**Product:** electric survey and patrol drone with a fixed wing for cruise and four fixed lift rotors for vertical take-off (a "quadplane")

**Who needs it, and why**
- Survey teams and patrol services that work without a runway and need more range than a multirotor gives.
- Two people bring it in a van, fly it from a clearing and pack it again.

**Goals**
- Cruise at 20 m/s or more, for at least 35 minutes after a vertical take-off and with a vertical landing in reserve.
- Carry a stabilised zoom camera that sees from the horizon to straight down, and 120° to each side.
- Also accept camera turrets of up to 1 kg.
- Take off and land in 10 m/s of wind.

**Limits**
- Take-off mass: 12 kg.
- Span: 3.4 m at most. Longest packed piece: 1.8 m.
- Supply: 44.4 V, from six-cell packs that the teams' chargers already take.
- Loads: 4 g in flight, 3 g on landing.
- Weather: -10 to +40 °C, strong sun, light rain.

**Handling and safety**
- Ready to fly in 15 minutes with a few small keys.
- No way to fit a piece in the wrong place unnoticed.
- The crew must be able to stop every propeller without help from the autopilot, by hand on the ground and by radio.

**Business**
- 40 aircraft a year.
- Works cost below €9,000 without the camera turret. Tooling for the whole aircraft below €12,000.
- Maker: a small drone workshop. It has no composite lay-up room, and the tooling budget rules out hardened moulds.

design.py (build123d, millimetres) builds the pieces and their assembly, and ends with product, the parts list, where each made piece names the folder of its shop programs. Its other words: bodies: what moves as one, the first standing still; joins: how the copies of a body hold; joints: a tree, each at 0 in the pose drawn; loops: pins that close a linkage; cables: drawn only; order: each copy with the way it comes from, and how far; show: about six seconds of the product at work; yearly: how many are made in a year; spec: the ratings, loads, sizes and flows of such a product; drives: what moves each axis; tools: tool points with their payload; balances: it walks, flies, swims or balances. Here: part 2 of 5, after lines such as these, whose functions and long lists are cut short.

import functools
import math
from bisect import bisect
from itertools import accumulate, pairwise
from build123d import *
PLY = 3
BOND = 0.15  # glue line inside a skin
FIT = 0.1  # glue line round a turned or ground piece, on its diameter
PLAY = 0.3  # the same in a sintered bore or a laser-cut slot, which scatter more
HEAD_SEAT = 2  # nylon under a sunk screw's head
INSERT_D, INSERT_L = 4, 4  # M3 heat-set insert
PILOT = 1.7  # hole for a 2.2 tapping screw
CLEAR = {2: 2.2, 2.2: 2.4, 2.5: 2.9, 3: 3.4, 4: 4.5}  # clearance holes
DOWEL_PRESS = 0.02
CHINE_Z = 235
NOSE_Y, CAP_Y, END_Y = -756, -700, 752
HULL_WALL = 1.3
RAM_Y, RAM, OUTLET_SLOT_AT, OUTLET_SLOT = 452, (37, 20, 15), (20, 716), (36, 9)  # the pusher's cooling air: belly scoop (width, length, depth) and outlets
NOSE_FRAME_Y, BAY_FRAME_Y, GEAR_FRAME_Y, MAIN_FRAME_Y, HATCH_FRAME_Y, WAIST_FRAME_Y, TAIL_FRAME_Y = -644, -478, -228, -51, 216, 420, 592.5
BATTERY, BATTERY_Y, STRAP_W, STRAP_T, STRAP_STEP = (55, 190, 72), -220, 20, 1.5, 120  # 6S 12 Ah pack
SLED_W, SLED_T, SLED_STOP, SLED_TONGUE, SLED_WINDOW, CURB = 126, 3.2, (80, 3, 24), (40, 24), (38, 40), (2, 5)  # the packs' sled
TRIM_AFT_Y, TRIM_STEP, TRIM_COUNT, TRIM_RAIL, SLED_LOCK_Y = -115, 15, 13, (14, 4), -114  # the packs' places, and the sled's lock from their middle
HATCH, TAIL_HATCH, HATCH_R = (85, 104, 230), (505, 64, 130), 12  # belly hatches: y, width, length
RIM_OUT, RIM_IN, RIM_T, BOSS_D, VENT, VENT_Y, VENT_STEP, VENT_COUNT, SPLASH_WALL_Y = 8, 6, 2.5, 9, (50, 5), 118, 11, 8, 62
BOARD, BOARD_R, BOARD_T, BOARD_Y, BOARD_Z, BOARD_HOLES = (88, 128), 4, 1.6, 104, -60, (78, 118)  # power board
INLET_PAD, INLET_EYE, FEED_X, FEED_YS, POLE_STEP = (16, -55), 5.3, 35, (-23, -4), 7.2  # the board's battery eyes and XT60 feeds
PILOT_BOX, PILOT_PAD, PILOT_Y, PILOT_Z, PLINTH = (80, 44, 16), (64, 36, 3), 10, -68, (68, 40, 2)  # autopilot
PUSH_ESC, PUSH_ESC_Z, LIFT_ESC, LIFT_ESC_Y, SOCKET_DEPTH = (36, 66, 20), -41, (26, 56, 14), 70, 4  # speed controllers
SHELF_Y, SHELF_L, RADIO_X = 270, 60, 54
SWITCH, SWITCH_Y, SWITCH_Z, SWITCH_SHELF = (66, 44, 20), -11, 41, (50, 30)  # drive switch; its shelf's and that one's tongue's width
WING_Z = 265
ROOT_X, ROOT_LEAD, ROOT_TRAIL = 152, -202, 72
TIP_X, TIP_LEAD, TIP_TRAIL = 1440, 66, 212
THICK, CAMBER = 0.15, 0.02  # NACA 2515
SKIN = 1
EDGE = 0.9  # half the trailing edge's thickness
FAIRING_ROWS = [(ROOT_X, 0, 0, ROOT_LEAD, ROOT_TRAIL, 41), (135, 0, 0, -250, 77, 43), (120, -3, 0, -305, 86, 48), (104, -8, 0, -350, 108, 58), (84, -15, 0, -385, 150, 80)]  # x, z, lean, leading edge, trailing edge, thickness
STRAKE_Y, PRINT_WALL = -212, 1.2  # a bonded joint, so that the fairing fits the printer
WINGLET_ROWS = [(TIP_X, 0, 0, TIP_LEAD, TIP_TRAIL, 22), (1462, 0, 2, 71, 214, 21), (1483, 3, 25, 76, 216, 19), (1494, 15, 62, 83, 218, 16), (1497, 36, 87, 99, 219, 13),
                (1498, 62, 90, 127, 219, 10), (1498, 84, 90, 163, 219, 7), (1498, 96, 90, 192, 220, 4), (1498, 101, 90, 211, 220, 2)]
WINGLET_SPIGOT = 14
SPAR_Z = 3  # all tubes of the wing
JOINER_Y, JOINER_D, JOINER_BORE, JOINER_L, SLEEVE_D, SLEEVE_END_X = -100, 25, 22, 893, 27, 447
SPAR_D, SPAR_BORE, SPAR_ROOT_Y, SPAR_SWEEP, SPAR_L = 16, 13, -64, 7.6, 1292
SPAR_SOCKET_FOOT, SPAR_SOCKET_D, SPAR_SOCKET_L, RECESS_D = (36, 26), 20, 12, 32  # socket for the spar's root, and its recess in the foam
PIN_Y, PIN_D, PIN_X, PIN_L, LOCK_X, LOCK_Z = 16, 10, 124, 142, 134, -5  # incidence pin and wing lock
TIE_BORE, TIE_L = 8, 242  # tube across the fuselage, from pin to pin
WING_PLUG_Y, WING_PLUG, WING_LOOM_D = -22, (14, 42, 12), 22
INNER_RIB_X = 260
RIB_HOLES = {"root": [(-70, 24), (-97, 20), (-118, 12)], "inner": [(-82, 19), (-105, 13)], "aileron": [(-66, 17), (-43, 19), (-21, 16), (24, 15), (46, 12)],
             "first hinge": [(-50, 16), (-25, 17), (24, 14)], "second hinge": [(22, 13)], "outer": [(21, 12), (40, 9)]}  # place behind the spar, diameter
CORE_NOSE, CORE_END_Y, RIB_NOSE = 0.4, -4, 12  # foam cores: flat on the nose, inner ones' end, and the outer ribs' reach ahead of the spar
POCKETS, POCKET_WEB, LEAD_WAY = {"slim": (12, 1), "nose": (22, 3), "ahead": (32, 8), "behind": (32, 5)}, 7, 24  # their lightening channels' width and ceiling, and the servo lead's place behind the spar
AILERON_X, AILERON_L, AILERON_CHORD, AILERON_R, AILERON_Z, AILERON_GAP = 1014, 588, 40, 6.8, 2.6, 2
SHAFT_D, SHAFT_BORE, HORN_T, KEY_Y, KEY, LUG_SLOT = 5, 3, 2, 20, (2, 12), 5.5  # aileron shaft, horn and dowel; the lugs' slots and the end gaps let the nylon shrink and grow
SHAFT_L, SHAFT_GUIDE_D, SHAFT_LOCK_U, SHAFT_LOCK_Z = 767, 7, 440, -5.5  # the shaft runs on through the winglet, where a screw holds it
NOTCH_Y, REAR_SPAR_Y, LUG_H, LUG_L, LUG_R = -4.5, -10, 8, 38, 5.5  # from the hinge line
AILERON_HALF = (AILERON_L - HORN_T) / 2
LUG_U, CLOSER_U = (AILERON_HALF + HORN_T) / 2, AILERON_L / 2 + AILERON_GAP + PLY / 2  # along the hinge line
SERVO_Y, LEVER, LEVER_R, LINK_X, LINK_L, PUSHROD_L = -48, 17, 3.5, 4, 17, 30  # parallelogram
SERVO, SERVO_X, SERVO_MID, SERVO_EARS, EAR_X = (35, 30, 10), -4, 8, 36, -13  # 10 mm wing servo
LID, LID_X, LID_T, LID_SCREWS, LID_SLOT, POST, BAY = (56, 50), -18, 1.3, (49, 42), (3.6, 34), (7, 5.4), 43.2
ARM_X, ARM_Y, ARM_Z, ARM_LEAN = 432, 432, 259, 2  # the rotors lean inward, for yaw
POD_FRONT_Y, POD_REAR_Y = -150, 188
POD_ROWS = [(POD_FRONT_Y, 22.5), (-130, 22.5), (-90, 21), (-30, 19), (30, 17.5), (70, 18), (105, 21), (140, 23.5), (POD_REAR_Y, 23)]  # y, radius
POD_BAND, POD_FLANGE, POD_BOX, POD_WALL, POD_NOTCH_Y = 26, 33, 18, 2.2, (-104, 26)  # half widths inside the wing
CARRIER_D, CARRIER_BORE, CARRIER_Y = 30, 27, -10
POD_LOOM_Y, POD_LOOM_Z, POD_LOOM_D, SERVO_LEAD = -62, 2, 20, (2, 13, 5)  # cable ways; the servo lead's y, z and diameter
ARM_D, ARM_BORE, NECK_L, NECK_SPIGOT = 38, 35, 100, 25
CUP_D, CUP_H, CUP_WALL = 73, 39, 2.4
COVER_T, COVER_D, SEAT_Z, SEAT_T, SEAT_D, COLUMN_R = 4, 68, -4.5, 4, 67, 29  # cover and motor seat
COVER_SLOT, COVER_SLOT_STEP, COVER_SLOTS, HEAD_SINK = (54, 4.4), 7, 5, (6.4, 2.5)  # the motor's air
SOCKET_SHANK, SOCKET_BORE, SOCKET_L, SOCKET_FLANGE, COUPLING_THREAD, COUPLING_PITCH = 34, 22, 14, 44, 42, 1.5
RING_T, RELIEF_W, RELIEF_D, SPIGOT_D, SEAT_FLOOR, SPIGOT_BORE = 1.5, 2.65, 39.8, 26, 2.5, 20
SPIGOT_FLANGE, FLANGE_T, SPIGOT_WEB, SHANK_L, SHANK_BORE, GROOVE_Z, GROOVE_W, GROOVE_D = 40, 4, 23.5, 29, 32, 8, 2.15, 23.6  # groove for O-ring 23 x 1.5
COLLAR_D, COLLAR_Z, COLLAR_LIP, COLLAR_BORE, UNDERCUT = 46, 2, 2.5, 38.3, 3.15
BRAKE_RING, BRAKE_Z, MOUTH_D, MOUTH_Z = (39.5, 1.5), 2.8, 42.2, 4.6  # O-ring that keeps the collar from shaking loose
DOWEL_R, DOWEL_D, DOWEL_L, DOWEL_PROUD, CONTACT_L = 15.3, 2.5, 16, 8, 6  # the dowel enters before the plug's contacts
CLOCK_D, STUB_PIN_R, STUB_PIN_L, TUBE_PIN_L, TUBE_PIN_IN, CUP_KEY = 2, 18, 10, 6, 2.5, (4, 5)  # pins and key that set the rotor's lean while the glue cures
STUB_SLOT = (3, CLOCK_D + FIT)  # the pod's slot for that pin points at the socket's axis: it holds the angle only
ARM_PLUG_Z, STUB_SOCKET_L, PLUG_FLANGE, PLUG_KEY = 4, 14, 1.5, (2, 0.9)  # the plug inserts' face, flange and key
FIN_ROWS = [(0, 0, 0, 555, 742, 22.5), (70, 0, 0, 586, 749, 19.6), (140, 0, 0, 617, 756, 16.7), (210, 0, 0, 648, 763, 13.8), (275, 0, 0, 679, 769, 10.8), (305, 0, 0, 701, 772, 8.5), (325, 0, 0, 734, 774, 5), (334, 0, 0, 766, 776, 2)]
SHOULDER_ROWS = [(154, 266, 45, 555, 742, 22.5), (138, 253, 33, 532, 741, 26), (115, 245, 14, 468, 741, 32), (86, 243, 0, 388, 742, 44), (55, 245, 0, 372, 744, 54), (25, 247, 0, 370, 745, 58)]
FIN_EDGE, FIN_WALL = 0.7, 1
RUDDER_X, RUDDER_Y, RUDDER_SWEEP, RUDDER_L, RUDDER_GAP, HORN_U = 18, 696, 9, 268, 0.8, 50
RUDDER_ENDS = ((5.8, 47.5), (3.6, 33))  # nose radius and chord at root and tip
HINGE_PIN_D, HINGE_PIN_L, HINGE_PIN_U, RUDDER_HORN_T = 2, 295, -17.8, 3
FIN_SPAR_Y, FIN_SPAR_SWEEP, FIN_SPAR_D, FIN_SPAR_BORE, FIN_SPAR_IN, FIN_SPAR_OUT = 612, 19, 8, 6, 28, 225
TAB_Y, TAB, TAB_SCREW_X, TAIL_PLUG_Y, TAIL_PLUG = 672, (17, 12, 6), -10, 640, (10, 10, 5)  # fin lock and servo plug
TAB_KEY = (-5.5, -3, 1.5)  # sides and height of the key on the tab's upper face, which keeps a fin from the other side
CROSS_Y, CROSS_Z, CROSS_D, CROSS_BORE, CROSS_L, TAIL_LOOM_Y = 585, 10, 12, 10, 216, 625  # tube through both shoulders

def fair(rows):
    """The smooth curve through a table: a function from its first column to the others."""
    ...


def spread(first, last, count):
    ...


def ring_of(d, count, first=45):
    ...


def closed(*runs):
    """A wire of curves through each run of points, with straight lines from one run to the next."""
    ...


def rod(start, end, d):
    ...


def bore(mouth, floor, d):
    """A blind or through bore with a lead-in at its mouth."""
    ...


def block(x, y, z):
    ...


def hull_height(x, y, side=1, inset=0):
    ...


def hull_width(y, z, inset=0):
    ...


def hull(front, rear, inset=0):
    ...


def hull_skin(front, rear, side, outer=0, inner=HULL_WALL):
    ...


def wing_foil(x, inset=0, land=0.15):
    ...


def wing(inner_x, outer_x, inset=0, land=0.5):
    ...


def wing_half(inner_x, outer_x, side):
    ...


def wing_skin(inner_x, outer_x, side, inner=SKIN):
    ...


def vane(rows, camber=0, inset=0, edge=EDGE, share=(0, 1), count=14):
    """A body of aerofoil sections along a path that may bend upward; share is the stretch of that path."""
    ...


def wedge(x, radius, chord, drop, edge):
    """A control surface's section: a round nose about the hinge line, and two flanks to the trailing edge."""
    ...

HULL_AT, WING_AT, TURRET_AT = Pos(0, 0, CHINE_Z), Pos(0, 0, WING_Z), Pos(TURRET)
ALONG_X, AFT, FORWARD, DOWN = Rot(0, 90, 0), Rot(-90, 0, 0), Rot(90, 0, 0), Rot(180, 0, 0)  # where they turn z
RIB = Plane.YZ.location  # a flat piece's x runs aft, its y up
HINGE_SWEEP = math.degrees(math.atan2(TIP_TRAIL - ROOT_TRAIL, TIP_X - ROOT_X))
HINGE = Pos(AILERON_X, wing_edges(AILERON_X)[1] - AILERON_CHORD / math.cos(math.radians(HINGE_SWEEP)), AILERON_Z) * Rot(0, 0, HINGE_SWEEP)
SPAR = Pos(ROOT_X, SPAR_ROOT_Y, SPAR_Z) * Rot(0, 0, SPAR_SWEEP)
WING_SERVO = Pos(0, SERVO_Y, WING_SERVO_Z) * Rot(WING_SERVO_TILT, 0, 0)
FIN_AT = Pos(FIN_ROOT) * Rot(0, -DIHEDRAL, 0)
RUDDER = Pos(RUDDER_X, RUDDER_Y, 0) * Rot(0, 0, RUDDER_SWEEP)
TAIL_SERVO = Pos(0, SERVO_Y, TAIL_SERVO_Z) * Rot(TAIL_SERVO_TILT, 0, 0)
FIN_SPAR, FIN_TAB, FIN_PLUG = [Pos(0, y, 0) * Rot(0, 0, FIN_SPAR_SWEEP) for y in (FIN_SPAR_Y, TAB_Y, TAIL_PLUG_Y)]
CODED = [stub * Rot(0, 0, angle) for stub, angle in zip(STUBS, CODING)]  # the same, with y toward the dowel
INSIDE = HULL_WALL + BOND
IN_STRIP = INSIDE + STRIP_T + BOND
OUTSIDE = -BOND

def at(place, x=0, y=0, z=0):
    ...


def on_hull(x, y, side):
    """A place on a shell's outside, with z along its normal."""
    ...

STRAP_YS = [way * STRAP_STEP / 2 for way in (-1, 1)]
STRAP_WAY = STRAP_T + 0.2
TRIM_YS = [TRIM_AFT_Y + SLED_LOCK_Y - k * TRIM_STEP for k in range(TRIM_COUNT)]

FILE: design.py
def make_trim_rail():
    """Bonded under the tray; the sled's thumb screw goes into one of its M4 holes."""
    with BuildPart() as rail:
        with BuildSketch():
            with Locations((0, (TRIM_YS[0] + TRIM_YS[-1]) / 2)):
                SlotCenterToCenter(TRIM_YS[0] - TRIM_YS[-1], TRIM_RAIL[0], rotation=90)
            with Locations(*[(0, y) for y in TRIM_YS]):
                Circle(2, mode=Mode.SUBTRACT)
        extrude(amount=TRIM_RAIL[1])
    return rail.part


def make_battery_sled():
    """The packs are strapped between its stops on the bench. It drops through the canopy's opening, slides aft in the frames' notches, and is locked by its tongue.."""
    room, side, (stop_w, stop_t, stop_h) = BATTERY[1] / 2 + 0.5, BATTERY[0], SLED_STOP
    end = room + stop_t
    with BuildPart() as sled:
        with BuildSketch() as floor:
            Rectangle(SLED_W, 2 * end)
            chamfer(floor.vertices(), 5)
            with Locations((0, -end)):
                RectangleRounded(SLED_TONGUE[0], 2 * SLED_TONGUE[1], 8)
            with Locations((0, SLED_LOCK_Y)):
                Circle(CLEAR[4] / 2, mode=Mode.SUBTRACT)
            with GridLocations(SLED_WINDOW[0] + 10, SLED_WINDOW[1] + 6, 2, 2):
                RectangleRounded(*SLED_WINDOW, 4, mode=Mode.SUBTRACT)
        extrude(amount=SLED_T)
        with Locations((0, 0, SLED_T)):
            with GridLocations(0, 2 * room + stop_t, 1, 2):
                Box(stop_w, stop_t, stop_h, align=(Align.CENTER, Align.CENTER, Align.MIN))
            with GridLocations(2 * (side + PLAY) + CURB[0], 0, 2, 1):
                Box(CURB[0], 2 * room - 10, CURB[1], align=(Align.CENTER, Align.CENTER, Align.MIN))
        chamfer(sled.edges().filter_by(Axis.X).group_by(Axis.Z)[-1], 1)
        for y in STRAP_YS:
            run = (y - STRAP_W / 2 - 1, y + STRAP_W / 2 + 1)
            add(block((-side - 2.5, side + 2.5), run, (0, SLED_T + CURB[1])) - block((-side, side), run, (STRAP_WAY, SLED_T)), mode=Mode.SUBTRACT)
    return sled.part


def make_switch_shelf():
    """Its tongue is bonded into the main frame, and its end lies on the tie tube."""
    with BuildPart() as shelf:
        with BuildSketch():
            with Locations((0, MAIN_FRAME_Y + PLY / 2)):
                Rectangle(SWITCH_SHELF[0], SWITCH_Y + SWITCH[0] / 2 - MAIN_FRAME_Y, align=(Align.CENTER, Align.MIN))
                Rectangle(SWITCH_SHELF[1], 2 * PLY)
        extrude(amount=PLY / 2, both=True)
    return shelf.part


def make_radio_shelf():
    """Lies across the longerons."""
    ends = [(hull_width(SHELF_Y + v, 1.5 * PLY, IN_STRIP + 0.5), v) for v in (-SHELF_L / 2, SHELF_L / 2)]
    with BuildPart() as shelf:
        with BuildSketch():
            Polygon(*ends, *[(-x, v) for x, v in ends[::-1]], align=None)
        extrude(amount=PLY / 2, both=True)
    return shelf.part


def hatch_screws(opening):
    y, width, length = opening
    return [(side * width / 4, y + way * (length / 2 - 7)) for way in (-1, 1) for side in (-1, 1)]


def belly_patch(opening, grow, outer, inner):
    """A layer of the lower shell's shape, with a hatch's outline."""
    y, width, length = opening
    with BuildPart() as patch:
        add(hull_skin(y - length / 2 - 15, y + length / 2 + 15, -1, outer, inner))
        with BuildSketch(Plane.XY.offset(-20)):
            with Locations((0, y)):
                RectangleRounded(width + 2 * grow, length + 2 * grow, HATCH_R + grow)
        extrude(amount=-80, mode=Mode.INTERSECT)
    return patch.part


def hatch_rim(opening):
    """Bonded round a belly opening, with four inserts."""
    screws, half = hatch_screws(opening), opening[1] / 2 - RIM_IN
    with BuildPart() as rim:
        add(belly_patch(opening, RIM_OUT, INSIDE, INSIDE + RIM_T))
        add(block((-half, half), (screws[0][1] + RIM_IN, screws[-1][1] - RIM_IN), (-100, 0)), mode=Mode.SUBTRACT)
        for x, y in screws:
            add(on_hull(x, y, -1) * rod((0, 0, -INSIDE - 1), (0, 0, -INSIDE - INSERT_L - RIM_T), BOSS_D))
            add(on_hull(x, y, -1) * rod((0, 0, 0), (0, 0, -10), INSERT_D), mode=Mode.SUBTRACT)
    return rim.part


def hatch_panel(opening):
    with BuildPart() as panel:
        add(belly_patch(opening, -0.5, 0, INSIDE - 0.03))
        for x, y in hatch_screws(opening):
            add(on_hull(x, y, -1) * rod((0, 0, 2), (0, 0, -3), CLEAR[3]), mode=Mode.SUBTRACT)
    return panel.part


def make_hatch_rim():
    return hatch_rim(HATCH)


def make_tail_hatch_rim():
    return hatch_rim(TAIL_HATCH)


def make_tail_hatch():
    """Comes out of the belly with the pusher's controller on it, and opens the way to the motor's plugs. Its scoop blows on the controller.."""
    front, rear = TAIL_HATCH[0] - PUSH_ESC[1] / 2, TAIL_HATCH[0] + PUSH_ESC[1] / 2
    with BuildPart() as hatch:
        add(hatch_panel(TAIL_HATCH))
        add(block((-PUSH_ESC[0] / 2, PUSH_ESC[0] / 2), (front, rear), (PUSH_ESC_Z - PLINTH[2], PUSH_ESC_Z)))
        for x in (4 - PUSH_ESC[0] / 2, PUSH_ESC[0] / 2 - 4):
            with BuildSketch(Plane.YZ.offset(x)):
                Polygon(*[(y, hull_height(x, y, -1) + 0.7) for y in (front, rear)], (rear, PUSH_ESC_Z - 1), (front, PUSH_ESC_Z - 1), align=None)
            extrude(amount=0.8, both=True)
        (width, length, deep), belly = RAM, hull_height(0, RAM_Y, -1)
        with BuildSketch(Plane.YZ) as hood:
            Polygon((RAM_Y, belly - deep - PRINT_WALL), (RAM_Y + 5, belly - deep - PRINT_WALL), (RAM_Y + length + 2, belly), (RAM_Y + length + 2, belly + 6), (RAM_Y, belly + 6), align=None)
        add(extrude(hood.sketch, amount=width / 2 + PRINT_WALL, both=True, mode=Mode.PRIVATE) - hull(RAM_Y - 20, RAM_Y + 50, HULL_WALL / 2))
        with BuildSketch(Plane.YZ):
            Polygon((RAM_Y - 1, belly - deep), (RAM_Y + 4.5, belly - deep), (RAM_Y + length - 0.5, belly), (RAM_Y + length - 0.5, belly + 6), (RAM_Y - 1, belly + 6), align=None)
        extrude(amount=width / 2, both=True, mode=Mode.SUBTRACT)
    return hatch.part


BOARD_SCREWS = [(sx * BOARD_HOLES[0] / 2, BOARD_Y + sy * BOARD_HOLES[1] / 2) for sy in (-1, 1) for sx in (-1, 1)]


def make_avionics_hatch():
    """Comes out of the belly with the autopilot and the power board on it. Its slots let the cooling air out, and a wall keeps what splashes in from the battery's eyes.."""
    with BuildPart() as hatch:
        add(hatch_panel(HATCH))
        for x, y in BOARD_SCREWS:
            add(rod((x, y, hull_height(x, y, -1) + 1), (x, y, BOARD_Z), BOSS_D))
            add(rod((x, y, BOARD_Z - 7), (x, y, BOARD_Z), INSERT_D), mode=Mode.SUBTRACT)
        with Locations((0, PILOT_Y, PILOT_Z - PLINTH[2] / 2)):
            Box(*PLINTH)
        run = (PILOT_Y - PLINTH[1] / 2, PILOT_Y + PLINTH[1] / 2)
        for x in spread(4 - PLINTH[0] / 2, PLINTH[0] / 2 - 4, 2):
            add(block((x - 0.8, x + 0.8), run, (hull_height(x, run[1], -1) + 0.4, PILOT_Z - 1)))
        wall = block((-BOARD[0] / 2, BOARD[0] / 2), (SPLASH_WALL_Y, SPLASH_WALL_Y + PRINT_WALL), (-100, BOARD_Z - 1))
        add(wall & hull(SPLASH_WALL_Y - 30, SPLASH_WALL_Y + 30, HULL_WALL / 2))
        with BuildSketch(Plane.XY.offset(BOARD_Z)):
            with Locations((0, VENT_Y)), GridLocations(0, VENT_STEP, 1, VENT_COUNT):
                SlotOverall(*VENT)
        extrude(amount=-40, mode=Mode.SUBTRACT)
    return hatch.part


def make_power_board():
    with BuildPart() as board:
        with BuildSketch():
            RectangleRounded(*BOARD, BOARD_R)
            with GridLocations(*BOARD_HOLES, 2, 2):
                Circle(1.6, mode=Mode.SUBTRACT)
            with Locations(*[(side * INLET_PAD[0], INLET_PAD[1]) for side in (1, -1)]):
                Circle(INLET_EYE / 2, mode=Mode.SUBTRACT)
        extrude(amount=BOARD_T)
    return board.part


# ---- wing
@functools.cache
def fairing():
    """Blends the wing into the fuselage's side. Inside: bosses for the joiner's sleeve, the incidence pin with its tie tube, and the wing lock."""
    x = FAIRING_ROWS[-1][0]
    solid = [block((ROOT_X - 2.5, ROOT_X + 5), (-400, 200), (-60, 60)), block((x - 5, ROOT_X), (STRAKE_Y - PRINT_WALL, STRAKE_Y + PRINT_WALL), (-60, 60)),
             rod((x, JOINER_Y, SPAR_Z), (ROOT_X, JOINER_Y, SPAR_Z), SLEEVE_D + 5), block((x, ROOT_X), (JOINER_Y - 1, JOINER_Y + 1), (-60, 60)),
             block((PIN_X - 4, ROOT_X), (PIN_Y - 8, PIN_Y + 8), (-60, 60)), block((x, ROOT_X), (PIN_Y - 1, PIN_Y + 1), (-60, 60)), rod((x, PIN_Y, SPAR_Z), (PIN_X, PIN_Y, SPAR_Z), PIN_D + 5),
             block((ROOT_X - 10, ROOT_X), (WING_PLUG_Y - WING_PLUG[1] / 2 - 2, WING_PLUG_Y + WING_PLUG[1] / 2 + 2), (SPAR_Z - 8, SPAR_Z + 8))]
    with BuildPart() as glove:
        add(vane(FAIRING_ROWS, CAMBER, count=8))
        add((Pos(-1, 0, 0) * vane(FAIRING_ROWS, CAMBER, PRINT_WALL, count=8)).cut(*solid), mode=Mode.SUBTRACT)
        add(WING_AT.inverse() * HULL_AT * hull(-420, 190, OUTSIDE), mode=Mode.SUBTRACT)
        add(bore((ROOT_X, JOINER_Y, SPAR_Z), (x, JOINER_Y, SPAR_Z), SLEEVE_D + PLAY), mode=Mode.SUBTRACT)
        add(bore((ROOT_X, PIN_Y, SPAR_Z), (PIN_X - 1, PIN_Y, SPAR_Z), PIN_D + PLAY), mode=Mode.SUBTRACT)
        add(rod((x, PIN_Y, SPAR_Z), (TIE_L / 2, PIN_Y, SPAR_Z), PIN_D + PLAY), mode=Mode.SUBTRACT)
        add([rod((LOCK_X, PIN_Y, -40), (LOCK_X, PIN_Y, LOCK_Z), 8.5), rod((LOCK_X, PIN_Y, -40), (LOCK_X, PIN_Y, SPAR_Z), CLEAR[4])], mode=Mode.SUBTRACT)
        with Locations((ROOT_X - 6, WING_PLUG_Y, SPAR_Z)):
            Box(WING_PLUG[0] + 2, WING_PLUG[1] + PLAY, WING_PLUG[2] + PLAY, mode=Mode.SUBTRACT)
    return glove.part


@functools.cache
def make_port_root_fairing():
    with BuildPart() as root:
        add(fairing())
        split(bisect_by=Plane.XZ.offset(-STRAKE_Y), keep=Keep.BOTTOM)
    return root.part


@functools.cache
def make_port_strake():
    with BuildPart() as strake:
        add(fairing())
        split(bisect_by=Plane.XZ.offset(-STRAKE_Y), keep=Keep.TOP)
    return strake.part


@functools.cache
def aileron_notch():
    with BuildSketch() as notch:
        with Locations(Pos(HINGE.position.X, HINGE.position.Y) * Rot(0, 0, HINGE_SWEEP) * Pos(0, NOTCH_Y)):
            RectangleRounded(AILERON_L + 2 * AILERON_GAP, 60, 3.2, align=(Align.CENTER, Align.MIN))
    return notch.sketch


@functools.cache
def pod_notches(shrink=0):
    with BuildSketch() as notches:
        with Locations((ARM_X, POD_NOTCH_Y[0] - 60), (ARM_X, POD_NOTCH_Y[1] + 60)):
            SlotOverall(120 - 2 * shrink, 2 * (POD_BAND - shrink), rotation=90)
    return notches.sketch


@functools.cache
def lid_opening():
    middle = at(HINGE * WING_SERVO, LID_X, SERVO_MID, -SERVO[2] / 2 - LID_T / 2)
    with BuildSketch() as opening:
        with Locations(Pos(middle.X, middle.Y) * Rot(0, 0, HINGE_SWEEP)):
            RectangleRounded(LID[0] + 0.8, LID[1] + 0.8, 4)
    return opening.sketch


@functools.cache
def make_port_upper_skin():
    with BuildPart() as skin:
        add(wing_skin(ROOT_X, TIP_X, 1))
        for cut in (aileron_notch(), pod_notches()):
            extrude(cut, amount=40, dir=(0, 0, 1), both=True, mode=Mode.SUBTRACT)
    return skin.part


@functools.cache
def make_port_inner_skin():
    """The lower skin, inboard of the arm."""
    with BuildPart() as skin:
        add(wing_skin(ROOT_X, ARM_X - POD_BAND, -1))
    return skin.part


@functools.cache
def make_port_outer_skin():
    """The lower skin, outboard of the arm."""
    with BuildPart() as skin:
        add(wing_skin(ARM_X + POD_BAND, TIP_X, -1))
        for cut in (aileron_notch(), lid_opening()):
            extrude(cut, amount=40, dir=(0, 0, 1), both=True, mode=Mode.SUBTRACT)
    return skin.part


def square_rib(x):
    return Pos(x, 0, 0) * RIB


def hinge_rib(u):
    """Ribs along the aileron stand square to its hinge line."""
    return HINGE * Pos(u, 0, -AILERON_Z) * RIB


def crossing(place, a, b):
    """Where the line through a and b meets a flat piece's middle plane, in its own x and y."""
    a, b = at(place.inverse(), *a), at(place.inverse(), *b)
    return tuple(a + (b - a) * (a.Z / (a.Z - b.Z)))[:2]


def rib(name, end=None, nose=True):
    """A wing rib with the spar's hole."""
    place, holes = RIBS[name], RIB_HOLES[name]
    x, square = place.position.X, name in ("root", "inner")
    sides = [[crossing(place * Pos(0, 0, PLY / 2), a, b) for a, b in zip(*runs)] for runs in zip(wing_foil(x - 40, SKIN + BOND, 1.5), wing_foil(x + 40, SKIN + BOND, 1.5))]
    spar_y = crossing(place, at(SPAR), at(SPAR, 100))[0]
    with BuildPart() as web:
        with BuildSketch():
            add(Face(closed(sides[0][::-1] + sides[1][1:])))
            if end:
                with Locations((end, 0)):
                    Rectangle(100, 60, align=(Align.MIN, Align.CENTER), mode=Mode.SUBTRACT)
            if not nose:
                with Locations((spar_y - RIB_NOSE, 0)):
                    Rectangle(100, 60, align=(Align.MAX, Align.CENTER), mode=Mode.SUBTRACT)
            for behind, d in [(0, SPAR_D + (0.7 if square else PLAY)), *holes]:
                with Locations((spar_y + behind, SPAR_Z)):
                    Circle(d / 2, mode=Mode.SUBTRACT)
            if square:
                with Locations((JOINER_Y, SPAR_Z)):
                    Circle((SLEEVE_D + PLAY) / 2, mode=Mode.SUBTRACT)
                with Locations((PIN_Y, SPAR_Z)):
                    Circle((PIN_D + PLAY) / 2, mode=Mode.SUBTRACT)
                with Locations((WING_PLUG_Y + (x > ROOT_X + PLY) * 6, SPAR_Z)):
                    RectangleRounded(WING_PLUG[1] + PLAY, WING_PLUG[2] + PLAY + (x > ROOT_X + PLY) * 3, 0.5, mode=Mode.SUBTRACT)
        extrude(amount=PLY / 2, both=True)
    return web.part


RIBS = {"root": square_rib(ROOT_X + PLY / 2), "inner": square_rib(INNER_RIB_X), "aileron": hinge_rib(-CLOSER_U),
        "first hinge": hinge_rib(-LUG_U - PLY), "second hinge": hinge_rib(LUG_U + PLY), "outer": hinge_rib(CLOSER_U)}


def make_root_rib():
    """Aluminium: the incidence pin puts 335 N into its thin tail."""
    return rib("root")


def make_inner_rib():
    return rib("inner")


def make_aileron_rib():
    return rib("aileron")


def make_first_hinge_rib():
    return rib("first hinge", REAR_SPAR_Y - PLY / 2)


def make_second_hinge_rib():
    return rib("second hinge", REAR_SPAR_Y - PLY / 2, nose=False)


def make_outer_rib():
    with BuildPart() as web:
        add(rib("outer", nose=False))
        with Locations((0, AILERON_Z)):
            Cylinder((SHAFT_D + 0.5) / 2, PLY, mode=Mode.SUBTRACT)  # the aileron's shaft goes in through it
    return web.part


REAR_SPAR = HINGE * Pos(0, REAR_SPAR_Y, -AILERON_Z) * FORWARD


def make_rear_spar():
    """Closes the wing ahead of the aileron."""
    length, corners = CLOSER_U - PLY / 2, []
    for side, u in ((-1, -length), (-1, length), (1, length), (1, -length)):
        x, y, _ = at(HINGE, u, REAR_SPAR_Y + PLY / 2)
        surface = fair([p[1:] for p in wing_foil(x, SKIN + BOND)[side < 0]])
        corners.append((u, surface(y)[0]))
    with BuildPart() as spar:
        with BuildSketch():
            Polygon(*corners, align=None)
            with Locations((-LUG_U, AILERON_Z), (LUG_U, AILERON_Z)):
                Rectangle(PLY + PLAY, LUG_H + PLAY, mode=Mode.SUBTRACT)
        extrude(amount=PLY / 2, both=True)
    return spar.part


def rib_face(name, side):
    """The glue line on a rib's outboard (1) or inboard (-1) side."""
    return Plane(RIBS[name]).offset(side * (PLY / 2 + BOND))


CORE_FRONT = Plane((ROOT_X, ROOT_LEAD + SKIN + BOND + CORE_NOSE, 0), z_dir=(ROOT_LEAD - TIP_LEAD, TIP_X - ROOT_X, 0))
INNER_BACK, OUTER_BACK, NOSE_BACK = Plane.XZ.offset(-CORE_END_Y), Plane(REAR_SPAR).offset(PLY / 2 + BOND), Plane(SPAR * FORWARD).offset(RIB_NOSE + BOND)
SLEEVE_WAY, SPAR_WAY, JOINER = (SLEEVE_D + PLAY) / 2, (SPAR_D + PLAY) / 2, Pos(ROOT_X, JOINER_Y, SPAR_Z)
SPAR_SOCKET = Pos(at(SPAR, (PLY + BOND) / math.cos(math.radians(SPAR_SWEEP))))


def make_spar_socket():
    """Bonded round the spar and on the root rib: it takes the spar's push and pull as the skins shrink and grow.."""
    mouth = Plane(Rot(0, 0, SPAR_SWEEP) * Pos(SPAR_SOCKET_L, 0, 0) * RIB)
    with BuildPart() as socket:
        with BuildSketch(Plane.YZ):
            Ellipse(SPAR_SOCKET_FOOT[0] / 2, SPAR_SOCKET_FOOT[1] / 2)
        with BuildSketch(mouth):
            Circle(SPAR_SOCKET_D / 2)
        loft()
        add(bore(mouth.origin, -mouth.origin, SPAR_D + PLAY), mode=Mode.SUBTRACT)
    return socket.part


def pocket(tube, name, clear):
    """A lightening channel along a tube, a web's width beyond what is clear of its middle; ahead of it if that is negative."""
    width, ceiling = POCKETS[name]
    return tube, sorted(clear + math.copysign(y, clear) for y in (POCKET_WEB, POCKET_WEB + width)), ceiling


INNER_WAYS = [(JOINER, (0, CORE_END_Y - JOINER_Y + 4), SPAR_WAY), (JOINER, (-SLEEVE_WAY, SLEEVE_WAY), SLEEVE_WAY)]  # channels from below: the tube that they run along, their sides and their ceiling from it
OUTER_WAYS = [(SPAR, (-SPAR_WAY, SPAR_WAY), SPAR_WAY), pocket(SPAR, "ahead", -SPAR_WAY), pocket(SPAR, "behind", SPAR_WAY)]
CORES = {  # inboard, outboard and rear face, channels
    "root": (rib_face("root", 1), rib_face("inner", -1), INNER_BACK, [*INNER_WAYS, pocket(JOINER, "ahead", -SLEEVE_WAY)]),
    "inner": (rib_face("inner", 1), Plane.YZ.offset(ARM_X - POD_FLANGE - BOND), INNER_BACK, [*INNER_WAYS, pocket(JOINER, "slim", -SLEEVE_WAY)]),
    "middle": (Plane.YZ.offset(ARM_X + POD_FLANGE + BOND), rib_face("aileron", -1), OUTER_BACK, [*OUTER_WAYS, pocket(SPAR, "nose", -SPAR_WAY - POCKET_WEB - POCKETS["ahead"][0])]),
    "aileron": (rib_face("aileron", 1), rib_face("first hinge", -1), OUTER_BACK, OUTER_WAYS),
    "nose": (rib_face("first hinge", 1), Plane.YZ.offset(TIP_X - WINGLET_SPIGOT - BOND), NOSE_BACK, [pocket(SPAR, "slim", -RIB_NOSE)])}


@functools.cache
def core(name):
    """Rigid foam of 32 kg/m3, bonded to both skins: it spaces the ribs, backs the leading edge's seam, and keeps the skin from buckling up to 28 MPa, against 7 at 4 g.."""
    inboard, outboard, rear, ways = CORES[name]
    with BuildPart() as foam:
        add(wing(ROOT_X, TIP_X, SKIN + BOND))
        for face, keep in ((inboard, Keep.TOP), (outboard, Keep.BOTTOM), (rear, Keep.TOP), (CORE_FRONT, Keep.TOP)):
            split(bisect_by=face, keep=keep)
        for tube, sides, ceiling in ways:
            add(tube * block((-20, SPAR_L), sides, (-30, ceiling)), mode=Mode.SUBTRACT)
        if name == "root":
            add(SPAR_SOCKET * rod((0, 0, 0), (0, 0, SLEEVE_WAY), RECESS_D), mode=Mode.SUBTRACT)
    return foam.part


def make_port_root_core():
    return core("root")


def make_port_inner_core():
    return core("inner")


def make_port_middle_core():
    return core("middle")


def make_port_aileron_core():
    return core("aileron")


def make_port_nose_core():
    return core("nose")


def make_hinge_lug():
    """Passes through the rear spar and is bonded along a rib."""
    with BuildPart() as lug:
        with BuildSketch():
            Circle(LUG_R)
            Rectangle(LUG_L, LUG_H, align=(Align.MAX, Align.CENTER))
            Circle((SHAFT_D + FIT) / 2, mode=Mode.SUBTRACT)
        extrude(amount=PLY / 2, both=True)
    return lug.part


def make_aileron_half():
    """Two make an aileron, bonded to the horn between them on a waxed rod. It turns dry on its shaft, which a tube guides from end to end.."""
    end = AILERON_HALF / 2
    with BuildPart() as aileron:
        extrude(Face(wedge(-end, AILERON_R, AILERON_CHORD, AILERON_Z, EDGE)), amount=AILERON_HALF, dir=(1, 0, 0))
        for x in (7 - end, 6):
            extrude(Face(wedge(x, AILERON_R - 0.9, AILERON_CHORD - 6, AILERON_Z * 0.85, 0.6)), amount=end - 13, dir=(1, 0, 0), mode=Mode.SUBTRACT)
        add(rod((-end, 0, 0), (end, 0, 0), SHAFT_GUIDE_D))
        add(block((-LUG_SLOT / 2, LUG_SLOT / 2), (-10, AILERON_R), (-10, 10)), mode=Mode.SUBTRACT)
        for side in (-1, 1):
            add([bore((side * mouth, 0, 0), (side * end / 2, 0, 0), SHAFT_D + PLAY) for mouth in (end, LUG_SLOT / 2)], mode=Mode.SUBTRACT)
        for y, d in ((11, 4.5), (KEY_Y, KEY[0] + PLAY)):  # the powder's way out, dowel
            add(rod((-end, y, -y * AILERON_Z / AILERON_CHORD), (end, y, -y * AILERON_Z / AILERON_CHORD), d), mode=Mode.SUBTRACT)
    return aileron.part


def make_aileron_horn():
    with BuildPart() as horn:
        with BuildSketch():
            add(RIB.inverse() * Face(wedge(0, AILERON_R, AILERON_CHORD, AILERON_Z, EDGE)))
            Polygon((-LEVER_R, -LEVER), (LEVER_R, -LEVER), (12, -4), (-1, -4), (-1, -10), align=None)  # lever
            with Locations((0, -LEVER)):
                Circle(LEVER_R)
                Circle(CLEAR[2] / 2, mode=Mode.SUBTRACT)
            Circle((SHAFT_D + PLAY) / 2, mode=Mode.SUBTRACT)
            with Locations((KEY_Y, -KEY_Y * AILERON_Z / AILERON_CHORD)):
                Circle((KEY[0] + PLAY) / 2, mode=Mode.SUBTRACT)
        extrude(amount=HORN_T / 2, both=True)
    return horn.part


LID_Z = -SERVO[2] / 2
LID_HOLES = [(LID_X + sx * LID_SCREWS[0] / 2, SERVO_MID + sy * LID_SCREWS[1] / 2) for sx in (-1, 1) for sy in (-1, 1)]
EAR_YS = [SERVO_MID + way * SERVO_EARS / 2 for way in (-1, 1)]


def make_servo_lid():
    """Carries a servo on two posts, and closes its bay from below."""
    with BuildPart() as lid:
        with BuildSketch(Plane.XY.offset(LID_Z)):
            with Locations((LID_X, SERVO_MID)):
                RectangleRounded(*LID, 4)
            with Locations(*LID_HOLES):
                Circle(CLEAR[2.2] / 2, mode=Mode.SUBTRACT)
            with Locations((0, SERVO_MID)):
                Rectangle(*LID_SLOT, mode=Mode.SUBTRACT)
        extrude(amount=-LID_T)
        for y in EAR_YS:
            add(block((EAR_X - POST[0], EAR_X), (y - POST[1] / 2, y + POST[1] / 2), (LID_Z, 3)))
            add(rod((EAR_X - POST[0], y, 0), (EAR_X, y, 0), PILOT), mode=Mode.SUBTRACT)
    return lid.part


def servo_bay():
    """The room that a servo on its lid needs, with the pilot holes of the lid's screws."""
    return [block((LID_X - BAY / 2, LID_X + BAY / 2), (SERVO_MID - BAY / 2, SERVO_MID + BAY / 2), (LID_Z - 5, -LID_Z + 0.4)), *[rod((x, y, LID_Z - 1), (x, y, LID_Z + 6), PILOT) for x, y in LID_HOLES]]


@functools.cache
def make_port_servo_frame():
    """Bonded on the lower skin round the lid's opening."""
    with BuildPart() as ring:
        add(block((LID_X - LID[0] / 2 - 5, LID_X + LID[0] / 2 + 5), (SERVO_MID - LID[1] / 2 - 2.5, SERVO_MID + LID[1] / 2 + 2.5), (LID_Z - 3, LID_Z + 4.5)))
        add((HINGE * WING_SERVO).inverse() * wing(AILERON_X - 80, AILERON_X + 50, SKIN + BOND), mode=Mode.INTERSECT)
        with Locations((LID_X, SERVO_MID, LID_Z)):
            Box(LID[0] + 0.8, LID[1] + 0.8, 4, align=(Align.CENTER, Align.CENTER, Align.MAX), mode=Mode.SUBTRACT)
        add(servo_bay(), mode=Mode.SUBTRACT)
    return ring.part


@functools.cache
def make_port_winglet():
    with BuildPart() as winglet:
        add(vane(WINGLET_ROWS, CAMBER, count=22))
        add(wing(TIP_X - WINGLET_SPIGOT, TIP_X + 2, SKIN + BOND))
        socket = SPAR * rod((SPAR_L - 30, 0, 0), (SPAR_L + 8, 0, 0), SPAR_D + 8)
        guide = [HINGE * rod((CLOSER_U, 0, 0), (SHAFT_L, 0, 0), SHAFT_GUIDE_D + 1), HINGE * rod((SHAFT_LOCK_U, 0, -12), (SHAFT_LOCK_U, 0, 12), SHAFT_GUIDE_D + 1)]  # for the aileron's shaft and its screw
        add(vane(WINGLET_ROWS, CAMBER, FIN_WALL, share=(0.03, 0.6), count=12).cut(socket, *guide), mode=Mode.SUBTRACT)
        add(wing(TIP_X - WINGLET_SPIGOT - 1, TIP_X + 8, SKIN + BOND + PRINT_WALL).cut(socket, *guide), mode=Mode.SUBTRACT)
        add([SPAR * rod((SPAR_L - 40, 0, 0), (SPAR_L + 5, 0, 0), SPAR_D + PLAY), HINGE * rod((CLOSER_U, 0, 0), (SHAFT_L, 0, 0), SHAFT_D + PLAY)], mode=Mode.SUBTRACT)
        add([HINGE * rod((SHAFT_LOCK_U, 0, -12), (SHAFT_LOCK_U, 0, z), d) for z, d in ((SHAFT_LOCK_Z, 4.6), (SHAFT_D, PILOT))], mode=Mode.SUBTRACT)
    return winglet.part


def make_incidence_pin():
    """Bonded in two ribs; the wing lock's screw goes into its end."""
    with BuildPart() as pin:
        Cylinder(PIN_D / 2, PIN_L, align=(Align.CENTER, Align.CENTER, Align.MIN))
        chamfer(pin.edges().filter_by(GeomType.CIRCLE), 1)
        add(rod((-PIN_D, 0, LOCK_X - PIN_X), (PIN_D, 0, LOCK_X - PIN_X), 4), mode=Mode.SUBTRACT)
    return pin.part

@functools.cache
def make_port_arm_pod():
    """The white stubs ahead of and behind the wing. Inside, it is the box that ties the arms to the sleeve and the spar."""
    z, radius = ARM_Z - WING_Z, fair(POD_ROWS)
    axis = Axis((ARM_X, 0, z), (0, 1, 0))

    def spindle(front, rear, wall):
        side = [(ARM_X, y, z - radius(y)[0] + wall) for y in spread(front, rear, 16)]
        return Solid.revolve(Face(closed(side, [(ARM_X, rear, z)], [(ARM_X, front, z)])), 360, axis)
    socket_end = POD_FRONT_Y + SOCKET_SHANK + 0.5
    bosses = [rod((ARM_X - 50, JOINER_Y, SPAR_Z), (ARM_X + 50, JOINER_Y, SPAR_Z), SLEEVE_D + 3.5), SPAR * rod((200, 0, 0), (400, 0, 0), SPAR_D + 3.5),
              rod((ARM_X, POD_FRONT_Y - 1, z), (ARM_X, socket_end, z), CARRIER_BORE + 9), rod((ARM_X, CARRIER_Y - 2, z), (ARM_X, POD_REAR_Y + 1, z), CARRIER_D + 4)]
    pockets = [wing(*x, SKIN + BOND + 1.8) for x in ((ARM_X - POD_FLANGE - 1, ARM_X - POD_BOX), (ARM_X + POD_BOX, ARM_X + POD_FLANGE + 1))]
    with BuildPart() as pod:
        add(wing_half(ARM_X - POD_FLANGE, ARM_X + POD_FLANGE, 1))
        extrude(pod_notches(BOND), amount=40, both=True, mode=Mode.INTERSECT)  # between them the upper skin passes over it
        add(wing_half(ARM_X - POD_BAND + BOND, ARM_X + POD_BAND - BOND, -1))
        add(wing(ARM_X - POD_FLANGE, ARM_X + POD_FLANGE, SKIN + BOND))
        add(pockets, mode=Mode.SUBTRACT)
        add(spindle(POD_FRONT_Y, POD_REAR_Y, 0))
        room = wing(ARM_X - POD_BOX + POD_WALL, ARM_X + POD_BOX - POD_WALL, SKIN + BOND + POD_WALL) & block((0, 600), (socket_end, CARRIER_Y + 30), (-40, 40))
        add(room.fuse(spindle(socket_end + 1, CARRIER_Y - 3, POD_WALL + 0.3)).cut(*bosses), mode=Mode.SUBTRACT)
        add(spindle(POD_REAR_Y - 75, POD_REAR_Y - 5, 1.6) - bosses[-1], mode=Mode.SUBTRACT)
        add([rod((ARM_X + x, POD_REAR_Y - 8, z), (ARM_X + x, POD_REAR_Y, z), 4) for x in (-19.2, 19.2)], mode=Mode.SUBTRACT)  # the powder's way out
        add([bore((ARM_X, POD_FRONT_Y, z), (ARM_X, socket_end, z), SOCKET_SHANK_D + PLAY), bore((ARM_X, POD_REAR_Y, z), (ARM_X, CARRIER_Y, z), CARRIER_D + PLAY)], mode=Mode.SUBTRACT)
        add([block((ARM_X - 8, ARM_X + 8), (socket_end - 1, socket_end + 3), (z - 12, z - 3)), rod((ARM_X, CARRIER_Y - 4, z - 3), (ARM_X, CARRIER_Y + 1, z - 3), POD_LOOM_D)], mode=Mode.SUBTRACT)  # cable ways
        add(rod((ARM_X - 50, JOINER_Y, SPAR_Z), (SLEEVE_END_X, JOINER_Y, SPAR_Z), SLEEVE_D + PLAY), mode=Mode.SUBTRACT)
        add(SPAR * rod((200, 0, 0), (400, 0, 0), SPAR_D + PLAY), mode=Mode.SUBTRACT)
        add([rod((ARM_X, POD_LOOM_Y, POD_LOOM_Z), (ARM_X - 50, POD_LOOM_Y, POD_LOOM_Z), POD_LOOM_D), rod((ARM_X - 50, *SERVO_LEAD[:2]), (ARM_X + 50, *SERVO_LEAD[:2]), SERVO_LEAD[2])], mode=Mode.SUBTRACT)
        for place in CODED:  # for the sockets' pins
            with BuildSketch(WING_AT.inverse() * place * Pos(0, -STUB_PIN_R)):
                SlotOverall(*STUB_SLOT, rotation=90)
            extrude(amount=-STUB_PIN_L / 2 - 1, mode=Mode.SUBTRACT)
    return pod.part


# ---- tail
def rudder_wedge(u, grow=0):
    radius, chord = [a + (b - a) * u / RUDDER_L for a, b in zip(*RUDDER_ENDS)]
    return wedge(u, radius + grow, chord + 9 * grow, 0, FIN_EDGE + 0.2 * grow)


FIN_SERVO = RUDDER * Pos(HORN_U, 0, 0) * TAIL_SERVO


def plug_pocket(way):
    """For one half of a fin's servo plug, in the fin (1) or the shoulder (-1)."""
    return FIN_PLUG * block(sorted((-3 * way, way * (TAIL_PLUG[0] + 4))), *[(-(size + PLAY) / 2, (size + PLAY) / 2) for size in TAIL_PLUG[1:]])


@functools.cache
def make_port_fin():
    """Printed in one with its web, spar sleeve, servo bay and locking tab."""
    lid = FIN_SERVO * Pos(LID_X, SERVO_MID, LID_Z)
    solid = [RUDDER * block((-40, 400), (-9, 90), (-20, 20)), FIN_SPAR * rod((-20, 0, 0), (FIN_SPAR_OUT + 4, 0, 0), FIN_SPAR_D + 2.2), FIN_SPAR * block((-20, FIN_SPAR_OUT), (-0.5, 0.5), (-20, 20)),
             lid * block((-LID[0] / 2 - 2, LID[0] / 2 + 2), (-LID[1] / 2 - 2, LID[1] / 2 + 2), (-6, 5)), FIN_PLUG * block((-5, TAIL_PLUG[0]), (-7, 7), (-4, 4)), FIN_TAB * block((-5, 12), (-8, 8), (-20, 20))]
    with BuildPart() as fin:
        add(vane(FIN_ROWS, edge=FIN_EDGE, count=24))
        add(vane(FIN_ROWS, inset=FIN_WALL, edge=FIN_EDGE, share=(0.006, 0.8), count=12).cut(*solid), mode=Mode.SUBTRACT)
        ends = (-RUDDER_GAP, RUDDER_L + RUDDER_GAP)
        with BuildSketch(RUDDER):
            Polygon(*[(u, -0.7 * r) for u, (r, _) in zip(ends, RUDDER_ENDS)], (ends[1], 90), (ends[0], 90), align=None)
        extrude(amount=20, both=True, mode=Mode.SUBTRACT)
        add(RUDDER * Solid.make_cone(*[r + 0.7 for r, _ in RUDDER_ENDS], ends[1] - ends[0], Plane.YZ.offset(ends[0])), mode=Mode.SUBTRACT)
        add(RUDDER * rod((HINGE_PIN_U - 5, 0, 0), (HINGE_PIN_U + HINGE_PIN_L + 0.5, 0, 0), HINGE_PIN_D + PLAY), mode=Mode.SUBTRACT)
        add(RUDDER * rod((HINGE_PIN_U - 5, 0, 0), (HINGE_PIN_U + 7, 0, 0), 7), mode=Mode.SUBTRACT)  # the pin lies dry behind the shoulder; with the fin off, pliers reach it here
        add(FIN_SPAR * rod((-10, 0, 0), (FIN_SPAR_OUT, 0, 0), FIN_SPAR_D + PLAY), mode=Mode.SUBTRACT)
        add(FIN_SPAR * rod((-20, -22, 0), (16, -22, 0), 9), mode=Mode.SUBTRACT)  # the powder's way out
        add(lid * block((-LID[0] / 2 - 0.3, LID[0] / 2 + 0.3), (-LID[1] / 2 - 0.3, LID[1] / 2 + 0.3), (-8, 0)), mode=Mode.SUBTRACT)
        add([FIN_SERVO * room for room in servo_bay()], mode=Mode.SUBTRACT)
        add(plug_pocket(1), mode=Mode.SUBTRACT)
        add(FIN_TAB * block((-TAB[0], 4), (-TAB[1] / 2, TAB[1] / 2), (-TAB[2] / 2, TAB[2] / 2)))
        add(FIN_TAB * block((1 - TAB[0], 4), TAB_KEY[:2], (0, TAB[2] / 2 + TAB_KEY[2])))
        add(FIN_TAB * rod((TAB_SCREW_X, 0, -5), (TAB_SCREW_X, 0, 5), INSERT_D), mode=Mode.SUBTRACT)
    return fin.part


@functools.cache
def make_port_ruddervator():
    with BuildPart() as rudder:
        add(Solid.make_loft([rudder_wedge(0), rudder_wedge(RUDDER_L)], ruled=True))
        for run in ((4, HORN_U - 2), (HORN_U + 2, RUDDER_L - 4)):  # hollow, with a rib at the horn
            add(Solid.make_loft([rudder_wedge(u, -0.9) for u in run], ruled=True), mode=Mode.SUBTRACT)
        add([rod((-1, 0, 0), (RUDDER_L + 1, 0, 0), HINGE_PIN_D + PLAY), rod((-1, 10, 0), (HORN_U + 3, 10, 0), 5)], mode=Mode.SUBTRACT)  # hinge pin, the powder's way out
        add(rod((RUDDER_L - 6, 6.5, 0), (RUDDER_L + 1, 6.5, 0), 4), mode=Mode.SUBTRACT)
        with BuildSketch(Plane.YZ.offset(HORN_U + HORN_T / 2)):  # horn
            Polygon((-LEVER_R, -LEVER), (LEVER_R, -LEVER), (14, -3.6), (1, -4.8), (-1, -10), align=None)
            with Locations((0, -LEVER)):
                Circle(LEVER_R)
                Circle(CLEAR[2] / 2, mode=Mode.SUBTRACT)
        extrude(amount=RUDDER_HORN_T, dir=(-1, 0, 0))
    return rudder.part


@functools.cache
def make_port_shoulder():
    """Blends a fin into the fuselage. Inside: sockets for the fin's spar, tab and plug, and for the cross tube."""
    cross = [(x, CROSS_Y, CHINE_Z + CROSS_Z) for x in (0, CROSS_L / 2, CROSS_L / 2 + 3)]
    solid = [FIN_AT * block((-2.5, 10), (500, 800), (-30, 30)), FIN_AT * FIN_SPAR * block((-FIN_SPAR_IN - 3, 5), (-6.5, 6.5), (-30, 30)), FIN_AT * FIN_TAB * block((-TAB[0] - 3, 5), (-9, 9), (-30, 30)),
             FIN_AT * FIN_PLUG * block((-TAIL_PLUG[0], 5), (-7, 7), (-4, 4)), rod(cross[0], cross[2], CROSS_D + 4), block((0, 160), (CROSS_Y + 4, CROSS_Y + 6), (200, 300)), block((0, 160), (CROSS_Y + 90, CROSS_Y + 91.2), (200, 300)) - rod((80, 600, 244), (80, 700, 244), 12)]
    with BuildPart() as shoulder:
        add(vane(SHOULDER_ROWS, edge=FIN_EDGE, count=12))
        add((Pos(-0.6, 0, 0) * vane(SHOULDER_ROWS, inset=PRINT_WALL, edge=FIN_EDGE, count=12)).cut(*solid), mode=Mode.SUBTRACT)
        add(HULL_AT * hull(330, END_Y, OUTSIDE), mode=Mode.SUBTRACT)
        add(rod(cross[0], cross[1], CROSS_D + PLAY), mode=Mode.SUBTRACT)
        add(FIN_AT * FIN_SPAR * rod((-FIN_SPAR_IN - 0.5, 0, 0), (10, 0, 0), FIN_SPAR_D + PLAY), mode=Mode.SUBTRACT)
        add(FIN_AT * FIN_TAB * block((-TAB[0] - 0.5, 8), (-TAB[1] / 2 - 0.2, TAB[1] / 2 + 0.2), (-TAB[2] / 2, TAB[2] / 2 + 0.3)), mode=Mode.SUBTRACT)
        add(FIN_AT * FIN_TAB * block((-TAB[0], 8), (TAB_KEY[0] - 0.2, TAB_KEY[1] + 0.2), (0, TAB[2] / 2 + TAB_KEY[2] + 0.3)), mode=Mode.SUBTRACT)
        add([FIN_AT * FIN_TAB * rod((TAB_SCREW_X, 0, -30), (TAB_SCREW_X, 0, z), d) for z, d in ((0, CLEAR[3]), (-TAB[2] / 2 - HEAD_SEAT, HEAD_SINK[0]))], mode=Mode.SUBTRACT)
        add(FIN_AT * plug_pocket(-1), mode=Mode.SUBTRACT)
    return shoulder.part


def make_hinge_pin():
    with BuildPart() as pin:
        Cylinder(HINGE_PIN_D / 2, HINGE_PIN_L, align=(Align.CENTER, Align.CENTER, Align.MIN))
    return pin.part


# ---- lift arms; the coupling's z runs outward from the white stub's end
def turned(profile):
    """A piece of revolution about z, from its (radius, z) corners."""
    with BuildPart() as piece:
        with BuildSketch(Plane.XZ):
            Polygon(*profile, align=None)
        revolve(axis=Axis.Z)
    return piece.part


SPIGOT_TIP, SPIGOT_BACK = ARM_PLUG_Z + 0.5, SOCKET_L + FLANGE_T
SOCKET_SHANK_D, SPIGOT_FIT_D, SPIGOT_SHANK_D = CARRIER_BORE - FIT, SPIGOT_D - 0.05, ARM_BORE - FIT
DOWEL_Z, TUBE_PIN_Z, TUBE_PIN_R = SOCKET_L + DOWEL_PROUD - DOWEL_L, SPIGOT_BACK + TUBE_PIN_IN, ARM_D / 2 - 0.2 - TUBE_PIN_L  # where the pins' inner ends lie


def keyway(bore_d, first, last):
    return block((0, bore_d / 2 + PLUG_KEY[1]), (-PLUG_KEY[0] / 2, PLUG_KEY[0] / 2), (first, last))


def make_arm_socket():
    """Bonded into the stub, and clocked there by a pin; the collar screws onto its M42 x 1.5 thread."""
    thread, relief, shank, seat, bore = COUPLING_THREAD / 2, RELIEF_D / 2, SOCKET_SHANK_D / 2, SPIGOT_D / 2, SOCKET_BORE / 2
    with BuildPart() as socket:
        add(turned([(bore, -SOCKET_SHANK), (shank - 0.6, -SOCKET_SHANK), (shank, 0.6 - SOCKET_SHANK), (shank, 0), (SOCKET_FLANGE / 2, 0), (SOCKET_FLANGE / 2, RING_T), (relief, RING_T), (relief, RING_T + RELIEF_W),
                    (thread, RING_T + RELIEF_W), (thread, SOCKET_L - 1), (thread - 1, SOCKET_L), (seat + 0.4, SOCKET_L), (seat, SOCKET_L - 1), (seat, SEAT_FLOOR), (bore, SEAT_FLOOR)]))
        add(keyway(SOCKET_BORE, -SOCKET_SHANK, SEAT_FLOOR), mode=Mode.SUBTRACT)
        add(rod((0, DOWEL_R, DOWEL_Z - 1), (0, DOWEL_R, SOCKET_L), DOWEL_D - DOWEL_PRESS), mode=Mode.SUBTRACT)
        add(rod((0, -STUB_PIN_R, 0), (0, -STUB_PIN_R, STUB_PIN_L / 2 + 1), CLOCK_D - DOWEL_PRESS), mode=Mode.SUBTRACT)
    return socket.part


def make_arm_spigot():
    """Bonded into the arm up to its flange, with a pin in the tube's notch. Its pilot enters the socket first, then the dowel, and the contacts last.."""
    pilot, flange, shank, end = SPIGOT_FIT_D / 2, SPIGOT_FLANGE / 2, SPIGOT_SHANK_D / 2, SPIGOT_BACK + SHANK_L
    with BuildPart() as spigot:
        add(turned([(SPIGOT_BORE / 2, SPIGOT_TIP), (pilot - 0.6, SPIGOT_TIP), (pilot, SPIGOT_TIP + 0.6), (pilot, GROOVE_Z), (GROOVE_D / 2, GROOVE_Z), (GROOVE_D / 2, GROOVE_Z + GROOVE_W), (pilot, GROOVE_Z + GROOVE_W),
                    (pilot, SOCKET_L), (flange, SOCKET_L), (flange, SPIGOT_BACK), (shank, SPIGOT_BACK), (shank, end - 0.6), (shank - 0.6, end), (SHANK_BORE / 2, end), (SHANK_BORE / 2, SPIGOT_WEB), (SPIGOT_BORE / 2, SPIGOT_WEB)]))
        add(keyway(SPIGOT_BORE, SPIGOT_TIP, SPIGOT_WEB), mode=Mode.SUBTRACT)
        add(rod((0, DOWEL_R, SOCKET_L), (0, DOWEL_R, SOCKET_L + DOWEL_PROUD + 0.5), DOWEL_D + 0.05), mode=Mode.SUBTRACT)
        add(rod((0, 1 - TUBE_PIN_R, TUBE_PIN_Z), (0, -shank, TUBE_PIN_Z), CLOCK_D - DOWEL_PRESS), mode=Mode.SUBTRACT)
    return spigot.part


def make_arm_collar():
    """Slides back along the tube, so that the arm is plugged home by hand before the thread starts. Its mouth drags on an O-ring; the knurl that a hand turns it by is pressed on the lathe and not drawn."""
    outer, thread, end = COLLAR_D / 2, COUPLING_THREAD / 2, SPIGOT_BACK + COLLAR_LIP
    with BuildPart() as collar:
        add(turned([(thread, MOUTH_Z), (MOUTH_D / 2, MOUTH_Z), (MOUTH_D / 2, COLLAR_Z + 0.4), (MOUTH_D / 2 + 0.4, COLLAR_Z), (outer - 0.6, COLLAR_Z), (outer, COLLAR_Z + 0.6), (outer, end - 2), (outer - 2, end), (COLLAR_BORE / 2, end), (COLLAR_BORE / 2, SPIGOT_BACK),
                    (thread + 0.2, SPIGOT_BACK), (thread + 0.2, SPIGOT_BACK - UNDERCUT), (thread, SPIGOT_BACK - UNDERCUT)]))
    return collar.part


COLUMNS = ring_of(2 * COLUMN_R, 4)
COVER_TOP = COVER_T - CUP_H / 2
